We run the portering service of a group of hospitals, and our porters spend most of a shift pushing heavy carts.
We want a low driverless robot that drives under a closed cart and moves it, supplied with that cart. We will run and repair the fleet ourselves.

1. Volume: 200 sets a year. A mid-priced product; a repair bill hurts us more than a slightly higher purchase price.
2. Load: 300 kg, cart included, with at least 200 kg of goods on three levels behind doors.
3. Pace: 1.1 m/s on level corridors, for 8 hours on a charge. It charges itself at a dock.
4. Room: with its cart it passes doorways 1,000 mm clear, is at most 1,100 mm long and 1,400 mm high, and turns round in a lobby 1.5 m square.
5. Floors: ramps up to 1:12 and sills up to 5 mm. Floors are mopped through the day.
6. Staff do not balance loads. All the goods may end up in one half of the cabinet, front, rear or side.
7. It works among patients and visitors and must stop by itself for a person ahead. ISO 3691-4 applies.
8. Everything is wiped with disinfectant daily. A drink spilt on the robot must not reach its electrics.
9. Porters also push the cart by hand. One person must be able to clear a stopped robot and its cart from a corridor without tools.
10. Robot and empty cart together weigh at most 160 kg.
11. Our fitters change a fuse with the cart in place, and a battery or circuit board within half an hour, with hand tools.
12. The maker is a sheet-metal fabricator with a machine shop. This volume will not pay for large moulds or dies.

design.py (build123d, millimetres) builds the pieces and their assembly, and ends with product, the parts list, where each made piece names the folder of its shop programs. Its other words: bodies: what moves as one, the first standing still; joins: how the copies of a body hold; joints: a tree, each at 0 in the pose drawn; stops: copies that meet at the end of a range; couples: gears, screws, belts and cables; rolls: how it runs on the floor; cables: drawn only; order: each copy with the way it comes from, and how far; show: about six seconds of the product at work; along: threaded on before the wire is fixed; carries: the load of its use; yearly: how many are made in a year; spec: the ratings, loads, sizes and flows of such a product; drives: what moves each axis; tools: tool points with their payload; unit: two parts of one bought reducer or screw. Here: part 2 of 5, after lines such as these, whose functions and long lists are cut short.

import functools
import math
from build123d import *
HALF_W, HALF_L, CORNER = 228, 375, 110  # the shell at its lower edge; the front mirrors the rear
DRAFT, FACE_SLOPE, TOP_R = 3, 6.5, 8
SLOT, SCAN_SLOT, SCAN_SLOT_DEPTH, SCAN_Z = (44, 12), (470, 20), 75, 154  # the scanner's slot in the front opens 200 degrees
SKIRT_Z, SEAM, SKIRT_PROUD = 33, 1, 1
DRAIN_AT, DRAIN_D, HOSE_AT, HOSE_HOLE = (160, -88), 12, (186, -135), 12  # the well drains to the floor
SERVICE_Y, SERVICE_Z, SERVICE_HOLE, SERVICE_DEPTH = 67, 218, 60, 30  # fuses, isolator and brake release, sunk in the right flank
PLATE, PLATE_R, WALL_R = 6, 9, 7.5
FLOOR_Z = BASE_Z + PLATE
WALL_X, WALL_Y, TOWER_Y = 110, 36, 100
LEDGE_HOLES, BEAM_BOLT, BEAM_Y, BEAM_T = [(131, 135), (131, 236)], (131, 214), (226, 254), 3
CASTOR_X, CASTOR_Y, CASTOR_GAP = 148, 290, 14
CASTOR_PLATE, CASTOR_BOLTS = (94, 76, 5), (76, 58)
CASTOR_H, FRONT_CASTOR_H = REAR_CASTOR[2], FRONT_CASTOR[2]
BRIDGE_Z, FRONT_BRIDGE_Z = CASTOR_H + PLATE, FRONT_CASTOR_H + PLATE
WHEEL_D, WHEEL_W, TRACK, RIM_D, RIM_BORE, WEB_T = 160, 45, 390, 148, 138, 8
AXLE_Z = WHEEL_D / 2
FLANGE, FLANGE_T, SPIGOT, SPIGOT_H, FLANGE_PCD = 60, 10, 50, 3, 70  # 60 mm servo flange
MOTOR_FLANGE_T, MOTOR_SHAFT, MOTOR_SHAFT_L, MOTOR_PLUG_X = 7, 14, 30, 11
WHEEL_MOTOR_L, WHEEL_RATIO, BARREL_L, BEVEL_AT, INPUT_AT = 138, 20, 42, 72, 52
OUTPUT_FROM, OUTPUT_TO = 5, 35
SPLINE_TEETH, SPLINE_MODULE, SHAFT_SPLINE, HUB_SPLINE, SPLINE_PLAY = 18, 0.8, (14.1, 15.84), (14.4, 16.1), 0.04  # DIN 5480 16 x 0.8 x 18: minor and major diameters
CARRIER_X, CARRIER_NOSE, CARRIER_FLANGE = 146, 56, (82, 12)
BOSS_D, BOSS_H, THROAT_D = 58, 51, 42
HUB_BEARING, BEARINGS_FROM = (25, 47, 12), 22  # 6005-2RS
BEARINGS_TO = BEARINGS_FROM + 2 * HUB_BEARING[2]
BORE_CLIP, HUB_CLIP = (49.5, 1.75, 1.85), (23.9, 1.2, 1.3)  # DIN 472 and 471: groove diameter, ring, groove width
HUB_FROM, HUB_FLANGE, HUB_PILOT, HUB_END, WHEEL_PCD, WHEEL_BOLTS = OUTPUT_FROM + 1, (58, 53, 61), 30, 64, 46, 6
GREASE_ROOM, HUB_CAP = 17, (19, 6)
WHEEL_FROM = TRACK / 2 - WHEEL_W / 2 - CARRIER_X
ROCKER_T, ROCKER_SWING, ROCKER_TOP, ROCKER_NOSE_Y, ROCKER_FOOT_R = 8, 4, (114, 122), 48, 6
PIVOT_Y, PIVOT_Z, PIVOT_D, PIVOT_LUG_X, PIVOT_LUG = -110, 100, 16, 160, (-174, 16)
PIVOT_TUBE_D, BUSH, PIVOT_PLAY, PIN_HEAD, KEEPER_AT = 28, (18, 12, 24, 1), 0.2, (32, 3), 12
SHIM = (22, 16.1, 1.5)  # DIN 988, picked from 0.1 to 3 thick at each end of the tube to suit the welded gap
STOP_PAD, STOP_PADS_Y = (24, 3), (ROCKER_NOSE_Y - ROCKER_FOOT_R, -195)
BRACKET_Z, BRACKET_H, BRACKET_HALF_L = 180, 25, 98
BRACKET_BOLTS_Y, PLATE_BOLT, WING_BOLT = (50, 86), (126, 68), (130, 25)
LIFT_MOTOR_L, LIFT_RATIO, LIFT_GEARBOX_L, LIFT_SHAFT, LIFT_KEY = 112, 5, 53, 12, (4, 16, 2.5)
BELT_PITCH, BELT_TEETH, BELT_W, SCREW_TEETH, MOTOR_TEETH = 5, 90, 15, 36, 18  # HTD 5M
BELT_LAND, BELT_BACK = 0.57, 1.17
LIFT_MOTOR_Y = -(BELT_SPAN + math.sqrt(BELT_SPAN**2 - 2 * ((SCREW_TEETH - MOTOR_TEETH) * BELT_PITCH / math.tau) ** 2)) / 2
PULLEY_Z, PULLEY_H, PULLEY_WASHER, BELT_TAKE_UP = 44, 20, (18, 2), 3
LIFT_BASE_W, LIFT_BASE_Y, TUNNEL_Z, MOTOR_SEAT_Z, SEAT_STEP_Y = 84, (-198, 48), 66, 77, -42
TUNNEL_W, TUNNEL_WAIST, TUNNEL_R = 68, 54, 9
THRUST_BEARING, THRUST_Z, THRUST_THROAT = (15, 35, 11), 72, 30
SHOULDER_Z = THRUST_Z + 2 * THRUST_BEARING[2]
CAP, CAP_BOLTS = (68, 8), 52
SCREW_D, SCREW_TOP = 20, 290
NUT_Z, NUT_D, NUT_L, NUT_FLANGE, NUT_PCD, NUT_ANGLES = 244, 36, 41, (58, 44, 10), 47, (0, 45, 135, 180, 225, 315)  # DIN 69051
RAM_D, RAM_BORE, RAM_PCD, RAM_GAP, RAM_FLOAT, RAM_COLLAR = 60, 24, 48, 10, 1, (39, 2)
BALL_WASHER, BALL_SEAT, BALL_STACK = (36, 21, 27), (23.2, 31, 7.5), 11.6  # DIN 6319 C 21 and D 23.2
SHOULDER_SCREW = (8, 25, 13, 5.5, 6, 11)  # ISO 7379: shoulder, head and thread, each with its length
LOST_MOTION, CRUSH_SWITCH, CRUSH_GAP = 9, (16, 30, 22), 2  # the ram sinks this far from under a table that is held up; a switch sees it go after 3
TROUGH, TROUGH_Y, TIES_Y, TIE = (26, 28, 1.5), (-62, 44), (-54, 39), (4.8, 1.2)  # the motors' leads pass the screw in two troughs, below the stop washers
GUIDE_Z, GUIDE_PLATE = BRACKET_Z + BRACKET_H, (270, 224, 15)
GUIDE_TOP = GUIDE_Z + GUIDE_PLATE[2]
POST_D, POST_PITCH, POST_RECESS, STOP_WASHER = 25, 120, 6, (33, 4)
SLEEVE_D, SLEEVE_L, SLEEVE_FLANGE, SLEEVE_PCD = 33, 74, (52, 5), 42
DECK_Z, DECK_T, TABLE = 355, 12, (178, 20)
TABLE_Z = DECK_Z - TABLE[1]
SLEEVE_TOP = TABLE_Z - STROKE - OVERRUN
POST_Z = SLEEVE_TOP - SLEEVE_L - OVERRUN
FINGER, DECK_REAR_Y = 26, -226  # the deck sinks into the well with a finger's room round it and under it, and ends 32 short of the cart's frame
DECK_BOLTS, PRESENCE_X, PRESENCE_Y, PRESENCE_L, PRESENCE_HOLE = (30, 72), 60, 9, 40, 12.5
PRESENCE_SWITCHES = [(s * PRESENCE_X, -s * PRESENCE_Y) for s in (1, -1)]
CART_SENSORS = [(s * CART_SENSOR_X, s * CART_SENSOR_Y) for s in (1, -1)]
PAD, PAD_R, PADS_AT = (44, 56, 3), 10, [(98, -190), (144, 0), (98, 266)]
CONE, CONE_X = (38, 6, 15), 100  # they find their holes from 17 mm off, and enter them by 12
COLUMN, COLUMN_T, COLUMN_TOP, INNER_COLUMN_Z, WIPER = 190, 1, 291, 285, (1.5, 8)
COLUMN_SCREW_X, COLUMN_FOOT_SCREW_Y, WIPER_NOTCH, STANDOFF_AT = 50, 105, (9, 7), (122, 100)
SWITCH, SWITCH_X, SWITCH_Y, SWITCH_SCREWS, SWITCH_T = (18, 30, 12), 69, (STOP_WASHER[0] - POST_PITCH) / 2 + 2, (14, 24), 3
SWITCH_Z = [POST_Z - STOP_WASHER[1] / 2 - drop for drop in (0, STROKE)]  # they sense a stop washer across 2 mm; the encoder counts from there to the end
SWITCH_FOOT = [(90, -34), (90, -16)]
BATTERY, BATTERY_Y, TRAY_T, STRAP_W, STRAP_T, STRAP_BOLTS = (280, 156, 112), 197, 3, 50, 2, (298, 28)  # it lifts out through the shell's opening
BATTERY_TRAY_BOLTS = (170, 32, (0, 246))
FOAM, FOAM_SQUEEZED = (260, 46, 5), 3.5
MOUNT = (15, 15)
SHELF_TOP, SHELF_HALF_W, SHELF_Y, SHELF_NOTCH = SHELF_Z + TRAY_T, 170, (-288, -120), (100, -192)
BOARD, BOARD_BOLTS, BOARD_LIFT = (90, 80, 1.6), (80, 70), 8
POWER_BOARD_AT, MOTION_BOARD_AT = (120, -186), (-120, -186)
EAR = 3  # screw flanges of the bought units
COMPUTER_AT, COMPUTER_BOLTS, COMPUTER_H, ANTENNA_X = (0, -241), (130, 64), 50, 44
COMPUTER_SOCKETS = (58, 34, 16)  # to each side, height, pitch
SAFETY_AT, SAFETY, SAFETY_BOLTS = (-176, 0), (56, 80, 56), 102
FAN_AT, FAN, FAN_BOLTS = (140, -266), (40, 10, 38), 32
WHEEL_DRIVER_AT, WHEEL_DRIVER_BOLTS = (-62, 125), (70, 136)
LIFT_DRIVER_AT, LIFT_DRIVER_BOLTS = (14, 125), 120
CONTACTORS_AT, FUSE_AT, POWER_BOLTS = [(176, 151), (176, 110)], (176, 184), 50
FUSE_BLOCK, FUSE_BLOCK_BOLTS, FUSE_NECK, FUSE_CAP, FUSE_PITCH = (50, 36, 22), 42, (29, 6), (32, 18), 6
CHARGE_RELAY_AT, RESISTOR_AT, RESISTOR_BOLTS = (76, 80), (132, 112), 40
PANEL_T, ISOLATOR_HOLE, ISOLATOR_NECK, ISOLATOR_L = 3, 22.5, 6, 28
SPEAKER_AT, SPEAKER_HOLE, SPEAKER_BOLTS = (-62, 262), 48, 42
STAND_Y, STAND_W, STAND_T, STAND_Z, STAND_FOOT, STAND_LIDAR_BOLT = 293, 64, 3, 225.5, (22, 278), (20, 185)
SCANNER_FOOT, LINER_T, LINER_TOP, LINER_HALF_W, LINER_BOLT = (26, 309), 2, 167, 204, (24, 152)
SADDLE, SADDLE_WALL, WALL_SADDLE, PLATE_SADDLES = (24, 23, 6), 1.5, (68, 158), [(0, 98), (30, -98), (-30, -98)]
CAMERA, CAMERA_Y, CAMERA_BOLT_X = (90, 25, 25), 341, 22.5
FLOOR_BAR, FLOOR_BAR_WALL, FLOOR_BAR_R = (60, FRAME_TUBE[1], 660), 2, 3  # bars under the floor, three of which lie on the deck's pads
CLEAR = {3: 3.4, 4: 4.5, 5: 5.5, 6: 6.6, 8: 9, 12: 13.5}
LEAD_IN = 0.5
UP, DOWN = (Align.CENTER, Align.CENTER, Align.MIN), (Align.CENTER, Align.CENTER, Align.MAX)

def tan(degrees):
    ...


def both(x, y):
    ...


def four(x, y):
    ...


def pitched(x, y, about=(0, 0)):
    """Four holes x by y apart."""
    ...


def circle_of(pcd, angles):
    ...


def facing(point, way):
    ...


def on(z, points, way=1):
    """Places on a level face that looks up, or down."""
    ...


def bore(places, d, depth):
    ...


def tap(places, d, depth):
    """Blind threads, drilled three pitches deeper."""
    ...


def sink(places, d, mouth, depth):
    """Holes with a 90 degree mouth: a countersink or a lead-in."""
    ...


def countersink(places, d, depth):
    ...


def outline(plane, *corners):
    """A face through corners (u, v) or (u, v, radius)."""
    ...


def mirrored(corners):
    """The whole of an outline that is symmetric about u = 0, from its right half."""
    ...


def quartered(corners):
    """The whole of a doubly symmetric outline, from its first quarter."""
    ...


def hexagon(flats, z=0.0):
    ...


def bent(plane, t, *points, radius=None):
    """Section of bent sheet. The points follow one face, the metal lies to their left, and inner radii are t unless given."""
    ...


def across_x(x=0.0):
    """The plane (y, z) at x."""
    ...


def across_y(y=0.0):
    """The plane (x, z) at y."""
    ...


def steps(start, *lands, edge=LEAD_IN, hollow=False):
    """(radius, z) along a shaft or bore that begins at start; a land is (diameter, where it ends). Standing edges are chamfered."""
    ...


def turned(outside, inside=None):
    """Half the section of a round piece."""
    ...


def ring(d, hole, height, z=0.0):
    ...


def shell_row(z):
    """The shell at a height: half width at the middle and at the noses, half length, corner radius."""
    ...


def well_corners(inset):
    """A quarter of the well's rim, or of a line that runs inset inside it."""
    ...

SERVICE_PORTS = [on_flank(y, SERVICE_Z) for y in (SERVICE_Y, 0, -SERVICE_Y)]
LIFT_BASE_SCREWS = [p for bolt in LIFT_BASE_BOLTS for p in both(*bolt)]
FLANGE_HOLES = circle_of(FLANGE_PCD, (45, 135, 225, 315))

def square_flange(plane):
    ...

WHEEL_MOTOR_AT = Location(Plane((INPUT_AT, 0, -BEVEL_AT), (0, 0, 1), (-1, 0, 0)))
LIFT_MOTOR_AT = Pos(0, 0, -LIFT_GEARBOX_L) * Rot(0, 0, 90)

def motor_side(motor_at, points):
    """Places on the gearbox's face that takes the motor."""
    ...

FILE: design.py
def gearbox_case(housing, motor_at, stages_l, thread):
    with BuildPart() as case:
        add(housing)
        extrude(square_flange(Plane.XY), amount=-FLANGE_T)
        revolve(turned(steps(-BARREL_L, (FLANGE - 1, 0), (SPIGOT - 0.03, SPIGOT_H))), Axis.Z)
        extrude(square_flange(Plane(motor_at)), amount=FLANGE_T)
        bore(on(SPIGOT_H, [(0, 0)]), 17.1, 12)
        bore(on(-5.9, [(0, 0)]), 48, stages_l)
        bore(on(-5.9, [(0, 0)]), 12.1, BARREL_L + 6)
        bore(motor_side(motor_at, [(0, 0)]), SPIGOT, SPIGOT_H + 0.5)
        bore(motor_side(motor_at, [(0, 0)]), 26.1, 35)
        bore(motor_side(motor_at * Pos(0, 0, 13.95), [(0, 0)]), 34.1, 6.1)
        bore(on(0, FLANGE_HOLES), thread, FLANGE_T)
        bore(motor_side(motor_at, FLANGE_HOLES), 5, FLANGE_T)
    return case.part


def make_wheel_gearbox():
    with BuildPart() as bevel_box:
        with Locations((0, 0, -BEVEL_AT)):
            Box(FLANGE, FLANGE, FLANGE)
            with Locations(Rot(0, 90, 0)):
                Cylinder(27, INPUT_AT, align=UP)
            Box(38, 38, 38, mode=Mode.SUBTRACT)
    return gearbox_case(bevel_box.part, WHEEL_MOTOR_AT, 30.2, 6)


def make_lift_gearbox():
    with BuildPart() as adapter:
        revolve(turned(steps(-LIFT_GEARBOX_L, (FLANGE - 1, 0), edge=0)), Axis.Z)
    return gearbox_case(adapter.part, LIFT_MOTOR_AT, 22, 5)


def gearbox_input(pinion):
    """Keyed sleeve for the motor's shaft, with the collar of its bearing, in the motor's coordinates."""
    with BuildPart() as sleeve:
        revolve(turned([(13, 4), (13, 14), (17, 14), (17, 20), (13, 20), *pinion]), Axis.Z)
        sink(on(4, [(0, 0)], -1), MOTOR_SHAFT, MOTOR_SHAFT + 1, MOTOR_SHAFT_L - 3.5)
        with Locations((MOTOR_SHAFT / 2, 0, 4)):
            Box(4.6, 5, MOTOR_SHAFT_L - 5, align=UP, mode=Mode.SUBTRACT)
    return sleeve.part


def make_wheel_gearbox_input():
    return gearbox_input([(13, 36), (12.5, 39), (7.5, 44)])


def make_lift_gearbox_input():
    return gearbox_input([(13, 32), (6, 32), (6, 42)])


def keyseat(d, key, z):
    """Outline of a shaft's keyway that opens toward +x, at its floor."""
    with BuildSketch() as seat:
        with Locations((0, z)):
            SlotOverall(key[1], key[0], rotation=90)
    return across_x(d / 2 - key[2]) * seat.face()


LIFT_OUTPUT = (MOTOR_SEAT_Z - PULLEY_Z - PULLEY_H, MOTOR_SEAT_Z - PULLEY_Z - 0.5)


def spline(minor, major, play=0.0):
    """Corners of the spline's section; its 30 degree involute flanks are drawn straight"""
    r, half = SPLINE_TEETH * SPLINE_MODULE / 2, (math.pi * SPLINE_MODULE / 2 - play) / 2
    flank = [(d, math.degrees((half - (d / 2 - r) * tan(30)) / r)) for d in (minor, major)]
    tooth = [(d, -angle) for d, angle in flank] + flank[::-1]
    return [circle_of(d, [360 * k / SPLINE_TEETH + angle])[0] for k in range(SPLINE_TEETH) for d, angle in tooth]


def make_wheel_gearbox_output():
    bevel = [(8, 8.5 - BEVEL_AT), (13, 13.5 - BEVEL_AT), (13, 17 - BEVEL_AT)]
    with BuildPart() as shaft:
        revolve(turned(bevel + steps(17 - BEVEL_AT, (12, -36), (44, -6), (17, OUTPUT_FROM), edge=0.3)), Axis.Z)
        extrude(outline(Plane.XY.offset(OUTPUT_FROM), *spline(*SHAFT_SPLINE, SPLINE_PLAY)), amount=OUTPUT_TO - OUTPUT_FROM)
    return shaft.part


def make_lift_gearbox_output():
    with BuildPart() as shaft:
        revolve(turned(steps(34 - LIFT_GEARBOX_L, (44, -6), (17, LIFT_OUTPUT[0]), (LIFT_SHAFT - 0.02, LIFT_OUTPUT[1]), edge=0.3)), Axis.Z)
        extrude(keyseat(LIFT_SHAFT, LIFT_KEY, sum(LIFT_OUTPUT) / 2), amount=5, mode=Mode.SUBTRACT)
        tap(on(LIFT_OUTPUT[1], [(0, 0)]), 4, 10)
        bore(on(34 - LIFT_GEARBOX_L, [(0, 0)], -1), 12.4, 8.5)  # room for the sun wheel
    return shaft.part


def parallel_key(d, key):
    with BuildPart() as piece:
        extrude(keyseat(d, key, 0), amount=key[0])
    return piece.part


def make_pulley_key():
    return parallel_key(LIFT_SHAFT, LIFT_KEY)


# Wheel drive and rocker

CARRIER_FACE = ROCKER_T + CARRIER_FLANGE[1]
CARRIER_OUTSIDE = steps(0.3, (CARRIER_NOSE - 0.3, ROCKER_T), (CARRIER_FLANGE[0], CARRIER_FACE), (BOSS_D, BOSS_H))
CARRIER_INSIDE = steps(0.3, (SPIGOT, SPIGOT_H + 1), (HUB_BEARING[1], BEARINGS_TO), (THROAT_D, BOSS_H), hollow=True)
CARRIER_GROOVE = (BORE_CLIP[0], BEARINGS_FROM - BORE_CLIP[2], BEARINGS_FROM)


def make_wheel_carrier():
    """z runs out along the axle. The gearbox's register and the bearing seat are bored in one chucking."""
    d, start, end = CARRIER_GROOVE
    with BuildPart() as carrier:
        revolve(turned(CARRIER_OUTSIDE, CARRIER_INSIDE), Axis.Z)
        revolve(ring(d, THROAT_D, end - start, start), Axis.Z, mode=Mode.SUBTRACT)
        bore(on(CARRIER_FACE, FLANGE_HOLES), CLEAR[6], CARRIER_FLANGE[1])
    return carrier.part


def rocker_foot(y):
    """Height of a foot that meets its rubber pad at the end of the swing."""
    swing = math.radians(ROCKER_SWING)
    centre = FLOOR_Z + STOP_PAD[1] + ROCKER_FOOT_R - PIVOT_Z + abs(y - PIVOT_Y) * math.sin(swing)
    return PIVOT_Z + centre / math.cos(swing) - ROCKER_FOOT_R


def make_rocker():
    """Stands at x = 0. It is clamped between the gearbox and the wheel carrier; its tail clears the castor's sweep."""
    (nose, heel), r = STOP_PADS_Y, ROCKER_FOOT_R
    pad_front, pad_rear = CASTOR_PLATE[1] / 2 - CASTOR_Y, 8 - CASTOR_PLATE[1] / 2 - CASTOR_Y
    side_view = [
        (nose + r, rocker_foot(nose), r), (nose + r, ROCKER_TOP[0], 20), (PIVOT_Y + 80, ROCKER_TOP[0], 200), (PIVOT_Y + 25, ROCKER_TOP[1], 200), (-270, ROCKER_TOP[1], 40),
        (pad_rear, BRIDGE_Z + 6), (pad_rear, BRIDGE_Z), (pad_front, BRIDGE_Z), (pad_front, CASTOR_H), (pad_front + 2, CASTOR_H), (pad_front + 2, 84, 4),
        (heel - r, 74, 10), (heel - r, rocker_foot(heel), r), (heel + 20, rocker_foot(heel), 10), (heel + 45, 60, 30), (-80, 60, 30), (-40, rocker_foot(heel) + 2, 20), (26, rocker_foot(nose)),
    ]
    with BuildPart() as rocker:
        extrude(outline(across_x(), *side_view), amount=ROCKER_T)
        bore([facing((ROCKER_T, 0, AXLE_Z), (1, 0, 0))], CARRIER_NOSE, ROCKER_T)
        bore([facing((ROCKER_T, y, AXLE_Z + z), (1, 0, 0)) for y, z in FLANGE_HOLES], CLEAR[6], ROCKER_T)
        bore([facing((ROCKER_T, PIVOT_Y, PIVOT_Z), (1, 0, 0))], PIVOT_TUBE_D + 0.2, ROCKER_T)
    return rocker.part


def make_castor_pad():
    with BuildPart() as pad:
        with BuildSketch():
            RectangleRounded(*CASTOR_PLATE[:2], 9)
        extrude(amount=PLATE)
        bore(on(PLATE, pitched(*CASTOR_BOLTS)), 6, PLATE)
    return pad.part


PIVOT_TUBE_X = WALL_X + PLATE + SHIM[2] + BUSH[3] + PIVOT_PLAY / 2
PIVOT_TUBE_L = PIVOT_LUG_X - SHIM[2] - BUSH[3] - PIVOT_PLAY / 2 - PIVOT_TUBE_X
PIVOT_TUBE_OUTSIDE = steps(0, (PIVOT_TUBE_D, PIVOT_TUBE_L))
PIVOT_TUBE_INSIDE = steps(0, (BUSH[0], PIVOT_TUBE_L), hollow=True)


def make_pivot_tube():
    """Reamed for its bushes after welding."""
    with BuildPart() as tube:
        revolve(turned(PIVOT_TUBE_OUTSIDE, PIVOT_TUBE_INSIDE), Axis.Z)
    return tube.part


def make_pivot_bush():
    """Sold oversize; drawn as it sits in its H7 seat, for an f7 pin."""
    d, length, flange, t = BUSH
    with BuildPart() as bush:
        revolve(turned(steps(t - length, (d, 0), (flange, t), edge=0.3), steps(t - length, (PIVOT_D + 0.03, t), edge=0.3, hollow=True)), Axis.Z)
    return bush.part


PIN_OUTSIDE = steps(WALL_X - PIVOT_LUG_X - PLATE - 1, (PIVOT_D - 0.03, 0), PIN_HEAD, edge=0.8)
PIN_RELIEF = (PIVOT_D - 0.6, -1.5, 0)


def make_pivot_pin():
    """A screw through its head keeps it in, and from turning."""
    d, start, end = PIN_RELIEF
    with BuildPart() as pin:
        revolve(turned(PIN_OUTSIDE), Axis.Z)
        revolve(ring(PIVOT_D + 2, d, end - start, start), Axis.Z, mode=Mode.SUBTRACT)
        bore(on(PIN_HEAD[1], [(KEEPER_AT, 0)]), CLEAR[4], PIN_HEAD[1])
    return pin.part


def make_stop_pad():
    with BuildPart() as pad:
        Cylinder(STOP_PAD[0] / 2, STOP_PAD[1], align=UP)
    return pad.part


def bearing_ring(size, outer):
    """Sealed ball bearing in two rings; the outer one has the balls and seals."""
    bore_d, d, width = size
    part = bore_d + 0.32 * (d - bore_d)
    with BuildPart() as piece:
        if outer:
            lip = part / 2 + 0.6 * (d - part) / 2
            inside = [(lip, 0), (lip, 0.3), (part / 2 + 0.05, 0.3), (part / 2 + 0.05, width - 0.3), (lip, width - 0.3), (lip, width)]
            revolve(turned(steps(0, (d, width), edge=0.4), inside), Axis.Z)
        else:
            revolve(turned(steps(0, (part, width), edge=0), steps(0, (bore_d, width), edge=0.4, hollow=True)), Axis.Z)
    return piece.part


def circlip(groove_d, width, t):
    """Seated in its groove; a negative width stands into a bore."""
    with BuildPart() as clip:
        revolve(ring(*sorted((groove_d, groove_d + 2 * width), reverse=True), t), Axis.Z, 335)
    return clip.part


def make_bore_circlip():
    return circlip(BORE_CLIP[0], -4.4, BORE_CLIP[1])


def make_hub_circlip():
    return circlip(HUB_CLIP[0], 3, HUB_CLIP[1])


HUB_GROOVE, HUB_RELIEF = (HUB_CLIP[0], BEARINGS_FROM - HUB_CLIP[2], BEARINGS_FROM), (HUB_BEARING[0] - 0.6, BEARINGS_TO - 2, BEARINGS_TO)
HUB_OUTSIDE = steps(HUB_FROM, (HUB_BEARING[0] + 0.01, BEARINGS_TO), (31, HUB_FLANGE[1]), (HUB_FLANGE[0], HUB_FLANGE[2]), (HUB_PILOT - 0.04, HUB_END))
HUB_INSIDE = steps(HUB_FROM, (HUB_SPLINE[0], OUTPUT_TO), edge=1, hollow=True)[:2] + [(HUB_SPLINE[0] / 2, OUTPUT_TO), (GREASE_ROOM / 2, OUTPUT_TO + 1)]
HUB_INSIDE += steps(OUTPUT_TO, (GREASE_ROOM, HUB_END - HUB_CAP[1]), (HUB_CAP[0], HUB_END), hollow=True)[2:]
WHEEL_HOLES = circle_of(WHEEL_PCD, range(30, 390, 360 // WHEEL_BOLTS))


def make_hub():
    """Its own bearings locate it; the gearbox's greased spline floats in it and passes torque only, with 23 MPa on its flanks at 44 N m."""
    with BuildPart() as hub:
        revolve(turned(HUB_OUTSIDE, HUB_INSIDE), Axis.Z)
        for d, start, end in (HUB_GROOVE, HUB_RELIEF):
            revolve(ring(30, d, end - start, start), Axis.Z, mode=Mode.SUBTRACT)
        extrude(outline(Plane.XY, *spline(*HUB_SPLINE)), amount=HUB_END, mode=Mode.SUBTRACT)
        bore(on(HUB_FLANGE[2], WHEEL_HOLES), 6, HUB_FLANGE[2] - HUB_FLANGE[1])
    return hub.part


def make_hub_cap():
    """Keeps the spline's grease in and wash water out; its rubber rim is drawn as it sits."""
    d, t = HUB_CAP
    with BuildPart() as cap:
        revolve(turned(steps(-t, (d + 0.04, 0))), Axis.Z)
        bore(on(-t, [(0, 0)], -1), d - 4, t - 1.5)
    return cap.part


WEB_FROM = HUB_FLANGE[2] - WHEEL_FROM
RIM_OUTSIDE = steps(0, (RIM_D, WHEEL_W), edge=0)
RIM_INSIDE = steps(0, (RIM_BORE, WEB_FROM), (HUB_PILOT, WEB_FROM + WEB_T), (RIM_BORE, WHEEL_W), hollow=True)


def make_rim():
    """Knurled under the tyre."""
    with BuildPart() as rim:
        revolve(turned(RIM_OUTSIDE, RIM_INSIDE), Axis.Z)
        bore(on(WEB_FROM + WEB_T, WHEEL_HOLES), CLEAR[6], WEB_T)
    return rim.part


def make_tyre():
    r, crown, flat = WHEEL_D / 2, 0.6, 8
    with BuildPart() as tyre:
        revolve(outline(Plane.XZ, (RIM_D / 2, 0), (r - crown, 0, 4), (r, (WHEEL_W - flat) / 2), (r, (WHEEL_W + flat) / 2), (r - crown, WHEEL_W, 4), (RIM_D / 2, WHEEL_W)), Axis.Z)
    return tyre.part


# Lift

BRACKET_FACE = WALL_X + PLATE
BRACKET_SCREWS = [facing((BRACKET_FACE, s * y, BRACKET_H / 2), (-1, 0, 0)) for y in BRACKET_BOLTS_Y for s in (1, -1)]
BRACKET_TAPS, WING_SCREWS = ([(x, y), (x, -y)] for x, y in (PLATE_BOLT, WING_BOLT))


def make_guide_bracket():
    """Ties two walls together and carries the guide plate."""
    with BuildPart() as bracket:
        with Locations((BRACKET_FACE + BRACKET_H / 2, 0)):
            Box(BRACKET_H, 2 * BRACKET_HALF_L, BRACKET_H, align=UP)
        bore(on(BRACKET_H, BRACKET_TAPS), 8, BRACKET_H)
        tap(BRACKET_SCREWS, 8, 17)
        tap(on(0, WING_SCREWS, -1), 4, 12)
    return bracket.part


CAP_SCREWS = pitched(CAP_BOLTS, CAP_BOLTS)
SEAT_SCREWS = [(x, LIFT_MOTOR_Y + y) for x, y in FLANGE_HOLES]


def belt_tunnel():
    w, waist, r, end = TUNNEL_W / 2, TUNNEL_WAIST / 2, TUNNEL_R, LIFT_BASE_Y[0] + 5
    return outline(Plane.XY, *mirrored([(w, end, r), (w, -122, r), (waist, -110, r), (waist, -36, r), (w, -22, r), (w, w, 24)]))


def lift_base_outline():
    return outline(Plane.XY, *mirrored([(LIFT_BASE_W / 2, y, 3) for y in LIFT_BASE_Y]))


def make_lift_base():
    """z = 0 is its foot. The belt runs in a tunnel below; slots let the gearbox back to tension it."""
    top, seat = SHOULDER_Z - FLOOR_Z, MOTOR_SEAT_Z - FLOOR_Z
    with BuildPart() as base:
        extrude(lift_base_outline(), amount=top)
        with Locations((0, SEAT_STEP_Y, seat)):
            Box(2 * LIFT_BASE_W, 300, top, align=(Align.CENTER, Align.MAX, Align.MIN), mode=Mode.SUBTRACT)
        extrude(belt_tunnel(), amount=TUNNEL_Z - FLOOR_Z, mode=Mode.SUBTRACT)
        sink(on(top, [(0, 0)]), THRUST_BEARING[1], THRUST_BEARING[1] + 2 * LEAD_IN, SHOULDER_Z - THRUST_Z)
        bore(on(top, [(0, 0)]), THRUST_THROAT, top)
        with BuildSketch(Plane.XY.offset(seat)):
            with Locations((0, LIFT_MOTOR_Y)):
                SlotCenterToCenter(BELT_TAKE_UP, SPIGOT + 0.2, rotation=90)
            with Locations(*SEAT_SCREWS):
                SlotCenterToCenter(BELT_TAKE_UP, CLEAR[5], rotation=90)
        extrude(amount=-seat, mode=Mode.SUBTRACT)
        tap(on(top, CAP_SCREWS), 5, 14)
        tap(on(0, LIFT_BASE_SCREWS, -1), 6, 14)
    return base.part


def make_bearing_cap():
    with BuildPart() as cap:
        with BuildSketch():
            RectangleRounded(CAP[0], CAP[0], 6)
        extrude(amount=CAP[1])
        bore(on(CAP[1], [(0, 0)]), THRUST_THROAT, CAP[1])
        bore(on(CAP[1], CAP_SCREWS), CLEAR[5], CAP[1])
    return cap.part


def make_cable_trough():
    """Lies on the bearing cap, under two of its screws."""
    (width, height, t), (y0, y1) = TROUGH, TROUGH_Y
    with BuildPart() as trough:
        extrude(bent(across_y(y1), t, (-width / 2, height), (-width / 2, 0), (width / 2, 0), (width / 2, height)), amount=y1 - y0)
        bore(on(t, [(0, s * CAP_BOLTS / 2) for s in (1, -1)]), CLEAR[5], t)
    return trough.part


def make_cable_tie():
    (width, height, _), (band, t) = TROUGH, TIE
    with BuildPart() as tie:
        with BuildSketch(Plane.XZ):
            with Locations((0, height / 2)):
                RectangleRounded(width + 2 * t, height + 2 * t, t)
                Rectangle(width, height, mode=Mode.SUBTRACT)
        extrude(amount=band / 2, both=True)
        with Locations((0, 0, height)):
            Box(8, 8, 6, align=UP)
    return tie.part


LOCK_NUT = (25, 5)  # KM 2, M15 x 1


def make_ball_screw():
    """z = 0 is the shoulder on its bearings."""
    journal, end = PULLEY_Z + PULLEY_H - SHOULDER_Z, PULLEY_Z + 0.5 - SHOULDER_Z
    with BuildPart() as screw:
        revolve(turned(steps(end, (LIFT_SHAFT - 0.02, journal), (THRUST_BEARING[0], 0), (SCREW_D, SCREW_TOP - SHOULDER_Z), edge=0.3)), Axis.Z)
        extrude(keyseat(LIFT_SHAFT, LIFT_KEY, (journal + end) / 2), amount=5, mode=Mode.SUBTRACT)
        tap(on(end, [(0, 0)], -1), 4, 10)
        extrude(hexagon(8, SCREW_TOP - SHOULDER_Z), amount=-8, mode=Mode.SUBTRACT)  # a hexagon key holds it here while its nut and pulley are tightened
    return screw.part


NUT_HOLES = circle_of(NUT_PCD, NUT_ANGLES)


def make_ball_nut():
    d, flats, t = NUT_FLANGE
    with BuildPart() as nut:
        Cylinder(d / 2, t, align=DOWN)
        Box(d, flats, t, align=DOWN, mode=Mode.INTERSECT)
        revolve(turned(steps(-1, (NUT_D - 0.03, NUT_L), edge=0.8)), Axis.Z)
        bore(on(NUT_L, [(0, 0)]), SCREW_D + 0.4, NUT_L + t)
        bore(on(0, NUT_HOLES), CLEAR[6], t)
    return nut.part


def make_lock_nut():
    with BuildPart() as nut:
        revolve(turned([(10.5, LOCK_NUT[1]), (LOCK_NUT[0] / 2, LOCK_NUT[1] - 1.2), (LOCK_NUT[0] / 2, 0)][::-1], steps(0, (THRUST_BEARING[0], LOCK_NUT[1]), edge=0)), Axis.Z)
        with PolarLocations(LOCK_NUT[0] / 2, 4):
            Box(4, 4, 3 * LOCK_NUT[1], mode=Mode.SUBTRACT)
    return nut.part


def pitch_radius(teeth):
    return teeth * BELT_PITCH / math.tau


def pulley(teeth, flanged):
    r = pitch_radius(teeth) - BELT_LAND
    with BuildSketch() as toothed:
        Circle(r)
        with PolarLocations(r, teeth):
            SlotOverall(4.3, 3.2, mode=Mode.SUBTRACT)
    with BuildPart() as piece:
        extrude(toothed.sketch, amount=PULLEY_H)
        if flanged:
            with Locations((0, 0, 0), (0, 0, PULLEY_H - 1.5)):
                Cylinder(r + 2.5, 1.5, align=UP)
        sink(on(PULLEY_H, [(0, 0)]), LIFT_SHAFT, LIFT_SHAFT + 0.6, PULLEY_H)
        Box(LIFT_SHAFT / 2 + 1.8, LIFT_KEY[0], PULLEY_H, align=(Align.MIN, Align.CENTER, Align.MIN), mode=Mode.SUBTRACT)
    return piece.part


def make_screw_pulley():
    """It has no flanges, so that the slackened belt slips on and off it."""
    return pulley(SCREW_TEETH, False)


def make_motor_pulley():
    return pulley(MOTOR_TEETH, True)


def belt_run(out):
    """Half of the belt's outline, out from its pitch line."""
    r1, r2 = pitch_radius(SCREW_TEETH) + out, pitch_radius(MOTOR_TEETH) + out
    lean = math.degrees(math.asin((r1 - r2) / -LIFT_MOTOR_Y))
    with BuildLine() as run:
        large = CenterArc((0, 0), r1, -lean, 90 + lean)
        small = CenterArc((0, LIFT_MOTOR_Y), r2, -90, 90 - lean)
        Line(small @ 1, large @ 0)
    return run.wire()


def belt_face(out):
    with BuildSketch() as inside:
        with BuildLine():
            add(belt_run(out))
            mirror(about=Plane.YZ)
        make_face()
    return inside.sketch


def make_belt():
    pitch_line, land = belt_run(0), belt_run(-BELT_LAND)
    teeth = [land.closest_points(pitch_line @ (2 * k / BELT_TEETH))[0] for k in range(BELT_TEETH // 2 + 1)]
    with BuildPart() as belt:
        with BuildSketch():
            add(belt_face(BELT_BACK))
            add(belt_face(-BELT_LAND), mode=Mode.SUBTRACT)
            with Locations(*teeth, *[(-p.X, p.Y) for p in teeth[1:-1]]):
                Circle(1.4)
        extrude(amount=BELT_W / 2, both=True)
    return belt.part


def make_pulley_washer():
    with BuildPart() as washer:
        revolve(ring(PULLEY_WASHER[0], CLEAR[4], PULLEY_WASHER[1]), Axis.Z)
    return washer.part


RAM_L = TABLE_Z - RAM_GAP - NUT_Z

RAM_SHOULDER = RAM_L - RAM_COLLAR[1]
RAM_OUTSIDE = steps(0, (RAM_D, RAM_SHOULDER), (RAM_COLLAR[0], RAM_L), edge=0.3)
RAM_INSIDE = steps(0, (NUT_D, NUT_L + 2), (RAM_BORE, RAM_L + RAM_GAP - BALL_STACK), (BALL_WASHER[0] + 0.2, RAM_L), hollow=True)
RAM_HOLES = circle_of(RAM_PCD, (45, 135, 225, 315))


def make_ram():
    """It pushes the table through a spherical washer and is free to shift and tilt under it, so the guides put no side load or moment on the nut.

    Its four shoulder screws keep it from turning, and pull only after their lost motion: the deck sinks by its own weight.
    """
    with BuildPart() as ram:
        revolve(turned(RAM_OUTSIDE, RAM_INSIDE), Axis.Z)
        tap(on(0, NUT_HOLES, -1), 6, 13)
        tap(on(RAM_SHOULDER, RAM_HOLES), 6, 15)
    return ram.part


def ball_height(r):
    d, _, radius = BALL_WASHER
    return 2 + math.sqrt(radius**2 - r**2) - math.sqrt(radius**2 - d**2 / 4)


def make_ball_washer():
    outer, inner = BALL_WASHER[0] / 2, BALL_WASHER[1] / 2
    with BuildPart() as washer:
        with BuildSketch(Plane.XZ):
            with BuildLine():
                Polyline((inner, ball_height(inner)), (inner, 0), (outer, 0), (outer, ball_height(outer)))
                ThreePointArc(*[(r, ball_height(r)) for r in (outer, (outer + inner) / 2, inner)])
            make_face()
        revolve(axis=Axis.Z)
    return washer.part


def make_ball_seat():
    """Its 120 degree cone lies on the washer."""
    (hole, mouth, _), touch = BALL_SEAT, BALL_WASHER[2] / 2
    cone = [(d / 2, ball_height(touch) + (touch - d / 2) * tan(30)) for d in (mouth, hole)]
    with BuildPart() as seat:
        revolve(turned(steps(cone[0][1], (BALL_WASHER[0], BALL_STACK), edge=0), [*cone, (hole / 2, BALL_STACK)]), Axis.Z)
    return seat.part


def make_ram_screw():
    """z = 0 is its shoulder."""
    d, length, head, head_h, thread_d, thread_l = SHOULDER_SCREW
    with BuildPart() as piece:
        revolve(turned(steps(-thread_l, (thread_d, 0), (d - 0.02, length), (head, length + head_h), edge=0.4)), Axis.Z)
        extrude(hexagon(4, length + head_h), amount=-3.3, mode=Mode.SUBTRACT)
    return piece.part


POSTS = pitched(POST_PITCH, POST_PITCH)
SLEEVE_HOLES = circle_of(SLEEVE_PCD, (45, 165, 285))
SLEEVE_PLACES = [Rot(0, 0, 90 * k) * Pos(*POSTS[0]) for k in range(4)]
SLEEVE_SCREWS = [tuple((place * Pos(x, y)).position)[:2] for place in SLEEVE_PLACES for x, y in SLEEVE_HOLES]
COLUMN_FOOT_SCREWS = four(COLUMN_SCREW_X, COLUMN_FOOT_SCREW_Y)
GUIDE_PLATE_TAPS = SLEEVE_SCREWS + COLUMN_FOOT_SCREWS + four(*STANDOFF_AT) + SWITCH_FOOT
RAM_WAY, CABLE_WAY = RAM_D + 6, 22


def make_guide_plate():
    t = GUIDE_PLATE[2]
    with BuildPart() as plate:
        with BuildSketch():
            RectangleRounded(*GUIDE_PLATE[:2], 8)
        extrude(amount=t)
        bore(on(t, [(0, 0)]), RAM_WAY, t)
        bore(on(t, both(PRESENCE_X, 0)), CABLE_WAY, t)
        sink(on(t, POSTS), SLEEVE_D, SLEEVE_D + 2 * LEAD_IN, t)
        bore(on(t, four(*PLATE_BOLT)), CLEAR[8], t)
        bore(on(t, GUIDE_PLATE_TAPS), 4, t)
    return plate.part


SLEEVE_FROM = SLEEVE_TOP - SLEEVE_L - GUIDE_TOP
SLEEVE_OUTSIDE = steps(SLEEVE_FROM, (SLEEVE_D - 0.03, 0), SLEEVE_FLANGE, (SLEEVE_D, SLEEVE_TOP - GUIDE_TOP))
SLEEVE_INSIDE = steps(SLEEVE_FROM, (POST_D, SLEEVE_TOP - GUIDE_TOP), hollow=True)


def make_post_sleeve():
    """Greased at assembly; the column keeps dirt from it."""
    with BuildPart() as sleeve:
        revolve(turned(SLEEVE_OUTSIDE, SLEEVE_INSIDE), Axis.Z)
        bore(on(SLEEVE_FLANGE[1], SLEEVE_HOLES), CLEAR[4], SLEEVE_FLANGE[1])
    return sleeve.part


POST_L = TABLE_Z + POST_RECESS - POST_Z
POST_OUTSIDE, POST_TAPS = steps(0, (POST_D - 0.05, POST_L), edge=0.8), [(8, 18), (12, 20)]  # foot, head


def make_post():
    with BuildPart() as post:
        revolve(turned(POST_OUTSIDE), Axis.Z)
        tap(on(0, [(0, 0)], -1), *POST_TAPS[0])
        tap(on(POST_L, [(0, 0)]), *POST_TAPS[1])
    return post.part


def make_stop_washer():
    with BuildPart() as washer:
        revolve(ring(STOP_WASHER[0], CLEAR[8], STOP_WASHER[1]), Axis.Z)
    return washer.part


DECK_SCREWS = four(*DECK_BOLTS) + four(*DECK_BOLTS[::-1])
RAM_SCREW_HOLE, TABLE_BORE = SHOULDER_SCREW[0] + 2 * RAM_FLOAT, RAM_BORE + RAM_FLOAT
RAM_SCREW_SINK = (SHOULDER_SCREW[2] + 3 * RAM_FLOAT, DECK_Z - NUT_Z - RAM_SHOULDER - SHOULDER_SCREW[1] + LOST_MOTION)
TABLE_SENSORS = PRESENCE_SWITCHES + CART_SENSORS
COLUMN_SCREWS = [facing((x, y * TABLE[0] / 2, TABLE[1] / 2), (0, y, 0)) for y in (1, -1) for x in (COLUMN_SCREW_X, -COLUMN_SCREW_X)]


def table_outline():
    return outline(Plane.XY, *quartered([(TABLE[0] / 2, TABLE[0] / 2, 6)]))


def make_table():
    t = TABLE[1]
    with BuildPart() as table:
        extrude(table_outline(), amount=t)
        sink(on(0, POSTS, -1), POST_D, POST_D + 2 * LEAD_IN, POST_RECESS)
        bore(on(t, [(0, 0)]), TABLE_BORE, t)
        bore(on(t, TABLE_SENSORS), 12, t)  # M12 x 1
        countersink(on(t, POSTS), 12, t)
        bore(on(t, RAM_HOLES), *RAM_SCREW_SINK)
        bore(on(t, RAM_HOLES), RAM_SCREW_HOLE, t)
        bore(on(t, DECK_SCREWS), 8, t)
        tap(COLUMN_SCREWS, 4, 10)
        tap(on(0, CRUSH_SCREWS, -1), 3, 10)
    return table.part


def column_half(size, height):
    """A U round the front of the column."""
    x = size / 2
    with BuildPart() as half:
        extrude(bent(Plane.XY, COLUMN_T, (x, SEAM / 2), (x, x), (-x, x), (-x, SEAM / 2)), amount=height)
    return half.part


def make_inner_column():
    with BuildPart() as half:
        add(column_half(TABLE[0] + 2 * COLUMN_T, DECK_Z - 1 - INNER_COLUMN_Z))
        bore([Pos(0, 1 + COLUMN_T, TABLE_Z - INNER_COLUMN_Z) * p for p in COLUMN_SCREWS[:2]], CLEAR[4], 4)
    return half.part


COLUMN_CLEAR = 3  # the walls end this far above the foot, clear of its bend


def make_outer_column():
    y = COLUMN / 2 - COLUMN_T
    with BuildPart() as half:
        with Locations((0, 0, COLUMN_CLEAR)):
            add(column_half(COLUMN, COLUMN_TOP - GUIDE_TOP - COLUMN_CLEAR))
        extrude(bent(across_x(), COLUMN_T, (y, 10), (y, 0), (GUIDE_PLATE[1] / 2, 0)), amount=COLUMN_SCREW_X + 15, both=True)
        bore(on(COLUMN_T, COLUMN_FOOT_SCREWS[:2]), CLEAR[4], COLUMN_T)
    return half.part


def make_column_wiper():
    """Bonded inside the top of an outer half; its lip lies on the inner column, and is notched for that one's screws. z = 0 is the half's top edge."""
    (lip, leg), x = WIPER, COLUMN / 2
    plan = lambda out, inner, r: outline(Plane.XY, *mirrored([(inner, inner, 2), (inner, SEAM / 2), (out, SEAM / 2), (out, out, r)]))
    with BuildPart() as wiper:
        extrude(plan(x, TABLE[0] / 2 + COLUMN_T + 0.05, 2 * COLUMN_T), amount=lip)
        extrude(plan(x - COLUMN_T, x - 2 * COLUMN_T, COLUMN_T), amount=-leg)
        with Locations(*both(COLUMN_SCREW_X, TABLE[0] / 2)):
            Box(*WIPER_NOTCH, 2 * leg, mode=Mode.SUBTRACT)
    return wiper.part


def make_deck():
    """The presence switches and cart sensors stand in the table and look through it, so it lifts off with no lead."""
    wing, waist, front = well_corners(FINGER)
    plan = [(front[0], DECK_REAR_Y, front[2]), *[(x, -y, r) for x, y, r in (waist, wing)], wing, waist, front]
    with BuildPart() as deck:
        extrude(outline(Plane.XY, *mirrored(plan)), amount=DECK_T)
        countersink(on(DECK_T, DECK_SCREWS), 8, DECK_T)
        countersink(on(0, both(CONE_X, 0), -1), 5, DECK_T)
        bore(on(DECK_T, TABLE_SENSORS), PRESENCE_HOLE, DECK_T)
    return deck.part


def make_deck_pad():
    with BuildPart() as pad:
        with BuildSketch():
            RectangleRounded(*PAD[:2], PAD_R)
        extrude(amount=PAD[2])
    return pad.part


CONE_OUTSIDE, CONE_TAP = [(CONE[0] / 2, 0), (CONE[0] / 2, PAD[2] + FLOOR_BAR_WALL), (CONE[1] / 2, CONE[2])], (5, 9)


def make_cone():
    with BuildPart() as cone:
        revolve(turned(CONE_OUTSIDE), Axis.Z)
        tap(on(0, [(0, 0)], -1), *CONE_TAP)
    return cone.part


SWITCH_HOLES = [(SWITCH_Y + y, z) for z in SWITCH_Z for y in SWITCH_SCREWS]


def make_switch_bracket():
    """z = 0 is the guide plate's underside."""
    with BuildPart() as bracket:
        section = bent(across_y(SWITCH_Y + SWITCH[1] + 4), SWITCH_T, (SWITCH_FOOT[0][0] + 8, 0), (SWITCH_X, 0), (SWITCH_X, SWITCH_Z[1] - 8 - GUIDE_Z))
        extrude(section, amount=SWITCH[1] + 4)
        bore(on(0, SWITCH_FOOT), CLEAR[4], SWITCH_T)
        bore([facing((SWITCH_X, y, z - GUIDE_Z), (-1, 0, 0)) for y, z in SWITCH_HOLES], 3, SWITCH_T)
    return bracket.part


def make_limit_switch():
    with BuildPart() as switch:
        Box(*SWITCH, align=(Align.MAX, Align.MIN, Align.CENTER))
        fillet(switch.edges().filter_by(Axis.Y), 1)
        bore([facing((0, y, 0), (1, 0, 0)) for y in SWITCH_SCREWS], CLEAR[3], SWITCH[0])
    return switch.part


def make_presence_switch():
    with BuildPart() as switch:
        revolve(turned(steps(-PRESENCE_L - 6, (7, -PRESENCE_L), (12, 1))), Axis.Z)
    return switch.part


def make_cart_sensor():
    with BuildPart() as sensor:
        add(make_presence_switch())
        bore(on(1, [(0, 0)]), 9, 0.5)  # its lens
    return sensor.part


CRUSH_HOLES = [(0, y) for y in SWITCH_SCREWS]
CRUSH_Y = RAM_D / 2 + CRUSH_GAP
CRUSH_SCREWS = [(x, CRUSH_Y + y) for x, y in CRUSH_HOLES]


def make_crush_switch():
    """Hangs under the table; its face, y = 0, senses the top of the ram's side."""
    with BuildPart() as switch:
        Box(*CRUSH_SWITCH, align=(Align.CENTER, Align.MIN, Align.MAX))
        fillet(switch.edges().filter_by(Axis.Y), 1)
        bore(on(0, CRUSH_HOLES), CLEAR[3], CRUSH_SWITCH[2])
    return switch.part


# Supply, controls and sensors

BATTERY_TRAY_HALF_W, TRAY_LIP = STRAP_BOLTS[0] / 2 + 7, 24
STRAP_SCREWS = pitched(*STRAP_BOLTS, (0, BATTERY_Y))
BATTERY_TRAY_SCREWS = pitched(*BATTERY_TRAY_BOLTS)


def make_battery_tray():
    y0, y1 = (BATTERY_Y + s * (BATTERY[1] / 2 + TRAY_T + 0.5) for s in (-1, 1))
    with BuildPart() as tray:
        extrude(bent(across_x(), TRAY_T, (y0, TRAY_LIP), (y0, 0), (y1, 0), (y1, TRAY_LIP)), amount=BATTERY[0] / 2 - 20, both=True)
        with BuildSketch():
            with Locations((0, BATTERY_Y)):
                RectangleRounded(2 * BATTERY_TRAY_HALF_W, BATTERY[1] - 4 * TRAY_T, 8)
        extrude(amount=TRAY_T)
        countersink(on(TRAY_T, BATTERY_TRAY_SCREWS), 4, TRAY_T)
        bore(on(TRAY_T, STRAP_SCREWS), 3, TRAY_T)
        bore(on(TRAY_T, both(CASTOR_X - CASTOR_BOLTS[0] / 2, CASTOR_Y - CASTOR_BOLTS[1] / 2)), CLEAR[8], TRAY_T)  # over the tips of two castor screws
    return tray.part


def make_battery():
    with BuildPart() as pack:
        Box(*BATTERY, align=UP)
        fillet(pack.edges(), 4)
        with Locations((BATTERY[0] / 2, -46, 62)):
            Box(20, 38, 18)  # power plug
        with Locations((BATTERY[0] / 2, 46, 62)):
            Box(16, 30, 14)  # CAN plug
    return pack.part


STRAP_H = BATTERY[2] + FOAM_SQUEEZED


def make_battery_strap():
    x, top, end = BATTERY[0] / 2 + 1, STRAP_H, BATTERY_TRAY_HALF_W
    with BuildPart() as strap:
        section = bent(across_y(), STRAP_T, (-end, 0), (-x, 0), (-x, top), (x, top), (x, 0), (end, 0))
        extrude(section, amount=STRAP_W / 2, both=True)
        bore(on(STRAP_T, pitched(*STRAP_BOLTS)), CLEAR[3], STRAP_T)
    return strap.part


def make_battery_pad():
    with BuildPart() as pad:
        with BuildSketch():
            RectangleRounded(*FOAM[:2], PAD_R)
        extrude(amount=FOAM[2])
    return pad.part


def make_wire_saddle():
    width, height, depth = SADDLE
    with BuildPart() as saddle:
        Box(width + 2 * SADDLE_WALL, 14, 2, align=UP)
        with BuildSketch(Plane.XZ):
            with Locations((0, 2 + height / 2)):
                RectangleRounded(width + 2 * SADDLE_WALL, height + 2 * SADDLE_WALL, 2 + SADDLE_WALL)
                RectangleRounded(width, height, 2, mode=Mode.SUBTRACT)
        extrude(amount=depth / 2, both=True)
    return saddle.part


def make_rubber_mount():
    d, height = MOUNT
    with BuildPart() as mount:
        revolve(turned(steps(-10, (4, 0), (d, height))), Axis.Z)
        bore(on(height, [(0, 0)]), 4, 7)
    return mount.part


MOUNTS = [p for x, y in LEDGE_HOLES for p in both(x, -y)]
BOARD_POSTS = pitched(*BOARD_BOLTS, POWER_BOARD_AT) + pitched(*BOARD_BOLTS, MOTION_BOARD_AT)
COMPUTER_SCREWS = pitched(*COMPUTER_BOLTS, COMPUTER_AT)
SAFETY_SCREWS = [(SAFETY_AT[0], SAFETY_AT[1] + s * SAFETY_BOLTS / 2) for s in (1, -1)]
FAN_SCREWS = pitched(FAN_BOLTS, FAN_BOLTS, FAN_AT)[::2]


def make_electronics_tray():
    notch = SHELF_NOTCH[0] / 2
    with BuildPart() as tray:
        extrude(outline(Plane.XY, *mirrored([(SHELF_HALF_W, SHELF_Y[0] - 3, 8), (SHELF_HALF_W, SHELF_Y[1], 8), (notch, SHELF_Y[1], 4), (notch, SHELF_NOTCH[1], 6)])), amount=TRAY_T)
        bore(on(TRAY_T, MOUNTS), CLEAR[4], TRAY_T)
        bore(on(TRAY_T, [FAN_AT]), FAN[2], TRAY_T)
        bore(on(TRAY_T, BOARD_POSTS + COMPUTER_SCREWS + FAN_SCREWS), 3, TRAY_T)
    return tray.part


def bare_board():
    with BuildPart() as board:
        Box(*BOARD, align=UP)
        bore(on(BOARD[2], pitched(*BOARD_BOLTS)), 3.2, BOARD[2])
    return board.part


def make_power_board():
    return bare_board()


def make_motion_board():
    return bare_board()


def eared_case(foot, case, holes, d):
    """A bought unit: its case on a flange with screw holes."""
    with BuildPart() as unit:
        with BuildSketch():
            RectangleRounded(*foot, 3)
        extrude(amount=EAR)
        with BuildSketch():
            RectangleRounded(*case[:2], 2)
        extrude(amount=case[2])
        bore(on(EAR, holes), CLEAR[d], EAR)
    return unit.part


def make_computer():
    with BuildPart() as computer:
        add(eared_case((140, 84), (2 * COMPUTER_SOCKETS[0], 84, COMPUTER_H), pitched(*COMPUTER_BOLTS), 3))
        with Locations((0, 0, COMPUTER_H)):
            with GridLocations(0, 8, 1, 10):
                Box(72, 4.5, 12, align=DOWN, mode=Mode.SUBTRACT)  # cooling fins
            with Locations(*both(ANTENNA_X, 0)):
                Cylinder(3, 7, align=UP)  # SMA sockets
        with Locations((0, 0, COMPUTER_SOCKETS[1])):
            with GridLocations(2 * COMPUTER_SOCKETS[0], COMPUTER_SOCKETS[2], 2, 4):
                Box(4, 12, 10, mode=Mode.SUBTRACT)  # sockets for supply, Ethernet, USB and sound
    return computer.part


def make_antenna():
    with BuildPart() as antenna:
        revolve(turned([(5, 0), (5, 14), (3.5, 38), (2, 40)]), Axis.Z)
        bore(on(0, [(0, 0)], -1), 6, 8)
    return antenna.part


def make_safety_controller():
    with BuildPart() as unit:
        add(eared_case((SAFETY[0], SAFETY_BOLTS + 8), SAFETY, [(0, s * SAFETY_BOLTS / 2) for s in (1, -1)], 3))
        with Locations((0, 0, 12)):
            Box(SAFETY[0] - 6, SAFETY[1] + 12, SAFETY[2] - 14, align=UP)  # terminal plugs at both ends
    return unit.part


def make_safety_shelf():
    """Hangs under the left guide bracket. z = 0 is its top."""
    x, y = SAFETY_AT[0] - SAFETY[0] / 2, SAFETY_BOLTS / 2 + 7
    with BuildPart() as shelf:
        extrude(outline(Plane.XY, (x, -y, 6), (-BRACKET_FACE - 1, -y, 3), (-BRACKET_FACE - 1, y, 3), (x, y, 6)), amount=-PANEL_T)
        bore(on(0, [(-u, v) for u, v in WING_SCREWS]), CLEAR[4], PANEL_T)
        bore(on(0, SAFETY_SCREWS), 3, PANEL_T)
    return shelf.part


SERVICE_SEATS = [p * Pos(0, 0, -SERVICE_DEPTH) for p in SERVICE_PORTS]
FUSE_BLOCK_SCREWS = on(0, both(FUSE_BLOCK_BOLTS / 2, 0))


def make_switch_panel():
    """Hangs under the right guide bracket, and leans like the shell. z = 0 is the bracket's underside."""
    seat = SERVICE_SEATS[0].position
    face = [(seat.X + (seat.Z - z) * tan(DRAFT), z - BRACKET_Z) for z in (BRACKET_Z - PANEL_T, SERVICE_Z + SERVICE_HOLE / 2 + 3)]
    with BuildPart() as panel:
        section = bent(across_y(), PANEL_T, (BRACKET_FACE + 1, -PANEL_T), *face)
        extrude(section, amount=SERVICE_Y + SERVICE_HOLE / 2 + 3, both=True)
        with Locations(*[(DRAIN_AT[0] + 14, s * BRACKET_HALF_L) for s in (1, -1)]):
            Box(80, 2 * (BRACKET_HALF_L - SERVICE_Y), 4 * PANEL_T, align=(Align.MAX, Align.CENTER, Align.CENTER), mode=Mode.SUBTRACT)  # ways for the leads and the drain hose
        with Locations(Pos(0, 0, -BRACKET_Z) * SERVICE_SEATS[0]):
            Box(FUSE_NECK[0] + 0.5, FUSE_NECK[0] + 0.5, PANEL_T, align=DOWN, mode=Mode.SUBTRACT)
        bore([Pos(0, 0, -BRACKET_Z) * SERVICE_SEATS[0] * p for p in FUSE_BLOCK_SCREWS], CLEAR[3], PANEL_T)
        bore(on(0, WING_SCREWS), CLEAR[4], PANEL_T)
        bore([Pos(0, 0, -BRACKET_Z) * p for p in SERVICE_SEATS[1:]], ISOLATOR_HOLE, PANEL_T)
    return panel.part


def make_wheel_driver():
    with BuildPart() as driver:
        add(eared_case((86, 146), (86, 124, 30), pitched(*WHEEL_DRIVER_BOLTS), 4))
        with Locations((0, 0, 30)):
            with GridLocations(68, 0, 2, 1):
                Box(14, 112, 8, align=UP)  # power terminals at the right, plugs at the left
            with GridLocations(0, 10, 1, 11):
                Box(46, 3, 6, align=UP)
    return driver.part


def make_lift_driver():
    with BuildPart() as driver:
        add(eared_case((54, 130), (54, 108, 30), [(0, s * LIFT_DRIVER_BOLTS / 2) for s in (1, -1)], 4))
        with Locations((0, 0, 30)):
            with GridLocations(0, 84, 1, 2):
                Box(48, 14, 8, align=UP)
    return driver.part


def make_contactor():
    with BuildPart() as contactor:
        with BuildSketch():
            SlotOverall(POWER_BOLTS + 10, 22)
        extrude(amount=EAR)
        revolve(turned(steps(0, (38, 50), edge=1)), Axis.Z)
        with Locations((0, 10, 50), (0, -10, 50)):
            Cylinder(5, 8, align=UP)  # main terminals, under their rubber boots
        fillet(contactor.edges().group_by(Axis.Z)[-1], 1)
        bore(on(EAR, both(POWER_BOLTS / 2, 0)), CLEAR[4], EAR)
    return contactor.part


def make_fuse_holder():
    with BuildPart() as holder:
        add(eared_case((POWER_BOLTS + 10, 20), (38, 20, 24), both(POWER_BOLTS / 2, 0), 4))
        with Locations(*[(x, y, 24) for x, y in both(12, 0)]):
            Cylinder(5, 6, align=UP)
    return holder.part


def make_fuse_block():
    """z = 0 is the back of its panel; its neck stands through it, with the fuses in reach from outside."""
    side, top = FUSE_NECK[0], PANEL_T + FUSE_NECK[1]
    with BuildPart() as block:
        Box(*FUSE_BLOCK, align=DOWN)
        Box(side, side, top, align=UP)
        fillet(block.edges().filter_by(Axis.Z), 2)
        with Locations((0, 0, top)):
            with GridLocations(FUSE_PITCH, 0, 4, 1):
                Box(3.8, 11, 8, align=UP)  # mini blade fuses, ISO 8820-3
        bore(FUSE_BLOCK_SCREWS, 3, 8)
    return block.part


def make_fuse_cap():
    """z = 0 is the panel's face. It pulls off by its tab."""
    side, height = FUSE_CAP
    with BuildPart() as cap:
        with BuildSketch():
            RectangleRounded(side, side, 3.5)
        extrude(amount=height)
        with BuildSketch():
            RectangleRounded(FUSE_NECK[0], FUSE_NECK[0], 2)
        extrude(amount=height - 1.5, mode=Mode.SUBTRACT)
        with Locations((0, 0, height)):
            Box(20, 3, 10, align=UP)
    return cap.part


def make_inclinometer():
    return eared_case((POWER_BOLTS + 10, 40), (40, 40, 22), both(POWER_BOLTS / 2, 0), 4)


def make_charge_relay():
    with BuildPart() as relay:
        add(eared_case((POWER_BOLTS + 10, 36), (40, 36, 22), both(POWER_BOLTS / 2, 0), 4))
        with Locations((0, 0, 22)):
            with GridLocations(24, 20, 2, 2):
                Cylinder(4, 6, align=UP)
    return relay.part


def make_precharge_resistor():
    return eared_case((16, RESISTOR_BOLTS + 10), (16, 28, 16), [(0, s * RESISTOR_BOLTS / 2) for s in (1, -1)], 4)


def make_isolator():
    """z = 0 is the back of its panel."""
    with BuildPart() as switch:
        Box(46, 46, ISOLATOR_L, align=DOWN)
        fillet(switch.edges().filter_by(Axis.Z), 6)
        Cylinder(11, PANEL_T + ISOLATOR_NECK, align=UP)
        with Locations((0, 12, -ISOLATOR_L), (0, -12, -ISOLATOR_L)):
            Cylinder(5, 8, align=DOWN)
        revolve(Pos(0, 0, PANEL_T + ISOLATOR_NECK) * knob_seat(), Axis.Z, mode=Mode.SUBTRACT)
    return switch.part


def knob_seat():
    return turned(steps(-17.05, (14.1, -13.95), (10.1, 0), edge=0))


RELEASE_COLLAR = 4


def make_release_switch():
    """z = 0 is the panel's face."""
    with BuildPart() as switch:
        revolve(turned(steps(-42, (21, -16), (22, 0), (29, RELEASE_COLLAR))), Axis.Z)
        revolve(Pos(0, 0, RELEASE_COLLAR) * knob_seat(), Axis.Z, mode=Mode.SUBTRACT)
    return switch.part


def make_release_barrel():
    """Its key is withdrawn while the robot works."""
    with BuildPart() as barrel:
        revolve(turned(steps(-17, (14, -14), (10, 0), (20, 10))), Axis.Z)
        with Locations((0, 0, 10)):
            Box(2, 7, 20, align=DOWN, mode=Mode.SUBTRACT)
    return barrel.part


def make_isolator_knob():
    with BuildPart() as knob:
        revolve(turned(steps(-17, (14, -14), (10, 0), (20, 4))), Axis.Z)
        with Locations((0, 0, 4)):
            Box(19, 6, 16, align=UP)
    return knob.part


def make_fan():
    side, t, duct = FAN
    with BuildPart() as fan:
        with BuildSketch():
            RectangleRounded(side, side, 3)
            Circle(duct / 2, mode=Mode.SUBTRACT)
        extrude(amount=t)
        Cylinder(10, t - 1, align=UP)
        with PolarLocations(14, 4):
            Box(11, 2.5, 1.5, align=UP)
        with Locations((0, 0, 5.5)):
            with PolarLocations(13.5, 7):
                Box(8, 7.5, 0.8, rotation=(50, 0, 0))
        bore(on(t, pitched(FAN_BOLTS, FAN_BOLTS)), CLEAR[3], t)
    return fan.part


def make_speaker():
    """z = 0 is the back of its flange, and the sound goes down."""
    with BuildPart() as speaker:
        with BuildSketch():
            RectangleRounded(52, 52, 5)
        extrude(amount=-2)
        revolve(turned([(23, 0), (14, 18), (20, 18), (20, 30)]), Axis.Z)
        revolve(turned([(21, -2), (6, 10)]), Axis.Z, mode=Mode.SUBTRACT)
        bore(on(0, pitched(SPEAKER_BOLTS, SPEAKER_BOLTS)), CLEAR[3], 2)
    return speaker.part


STAND_LIDAR_SCREWS = [facing((x, STAND_Y, z), (0, -1, 0)) for x, z in both(*STAND_LIDAR_BOLT)]


def sensor_stand(floor, *foot):
    """z = 0 is its foot. A lidar hangs on its upright and a camera sits on its arm."""
    top, y = STAND_Z - floor - STAND_T, STAND_Y + STAND_T
    with BuildPart() as stand:
        extrude(bent(across_x(), STAND_T, foot, (y, foot[1]), (y, top), (CAMERA_Y + 10, top)), amount=STAND_W / 2, both=True)
        bore(on(top + STAND_T, both(CAMERA_BOLT_X, CAMERA_Y)), CLEAR[3], STAND_T)
        countersink([Pos(0, 0, -floor) * p for p in STAND_LIDAR_SCREWS], 4, STAND_T)
    return stand.part


def make_sensor_stand():
    with BuildPart() as stand:
        add(sensor_stand(BRIDGE_Z, STAND_FOOT[1] - 8, 0))
        bore(on(STAND_T, both(*STAND_FOOT)), CLEAR[5], STAND_T)
    return stand.part


LINER_SCREWS = [facing((x, STAND_Y + STAND_T + LINER_T, z), (0, 1, 0)) for x, z in both(*LINER_BOLT)]


def make_scanner_stand():
    """Its foot turns forward, clear of the battery."""
    with BuildPart() as stand:
        add(sensor_stand(FRONT_BRIDGE_Z, SCANNER_FOOT[1] + 8, STAND_T))
        bore(on(STAND_T, both(*SCANNER_FOOT)), 4, STAND_T)
        bore([Pos(0, 0, -FRONT_BRIDGE_Z) * p for p in LINER_SCREWS], 3, LINER_T + STAND_T)
    return stand.part


def make_scan_liner():
    """Roof and back wall of the scanner's slot, whose floor is the bridge: it keeps fingers and water from the battery."""
    (_, nose, long, corner), back, inset = shell_row(LINER_TOP), STAND_Y + STAND_T, 5.5
    under, root = LINER_TOP - LINER_T, back + 2 * LINER_T + 2
    with BuildPart() as liner:
        with BuildSketch(Plane.XY.offset(under)):
            RectangleRounded(2 * (nose - inset), 2 * (long - inset), corner - inset)
            with Locations((0, root)):
                Rectangle(2 * LINER_HALF_W, HALF_L, align=(Align.CENTER, Align.MIN), mode=Mode.INTERSECT)
            with Locations((0, back + 38 + 30)):
                SlotCenterToCenter(60, 54, rotation=90, mode=Mode.SUBTRACT)  # round the scanner's head
        extrude(amount=LINER_T)
        extrude(bent(across_x(), LINER_T, (root, LINER_TOP), (back, LINER_TOP), (back, FRONT_BRIDGE_Z + 0.5)), amount=LINER_HALF_W, both=True)
        with Locations((0, back, FRONT_BRIDGE_Z)):
            Box(STAND_W + 2, 4 * LINER_T, 2 * STAND_T + 1, align=UP, mode=Mode.SUBTRACT)
        bore(LINER_SCREWS, CLEAR[3], LINER_T)
    return liner.part


LIDAR_SCREWS = [facing((x, 0, z - SCAN_Z), (0, -1, 0)) for x, z in both(*STAND_LIDAR_BOLT)]


def make_scanner():
    """Hangs head down; y = 0 is its back and z = 0 its scan plane."""
    with BuildPart() as scanner:
        with Locations((0, 32, 14)):
            Box(60, 64, 44, align=UP)
        fillet(scanner.edges().filter_by(Axis.Z), 5)
        with Locations((0, 38, -14)):
            Cone(21, 26, 28, align=UP)
        bore(LIDAR_SCREWS, 4, 9)
    return scanner.part
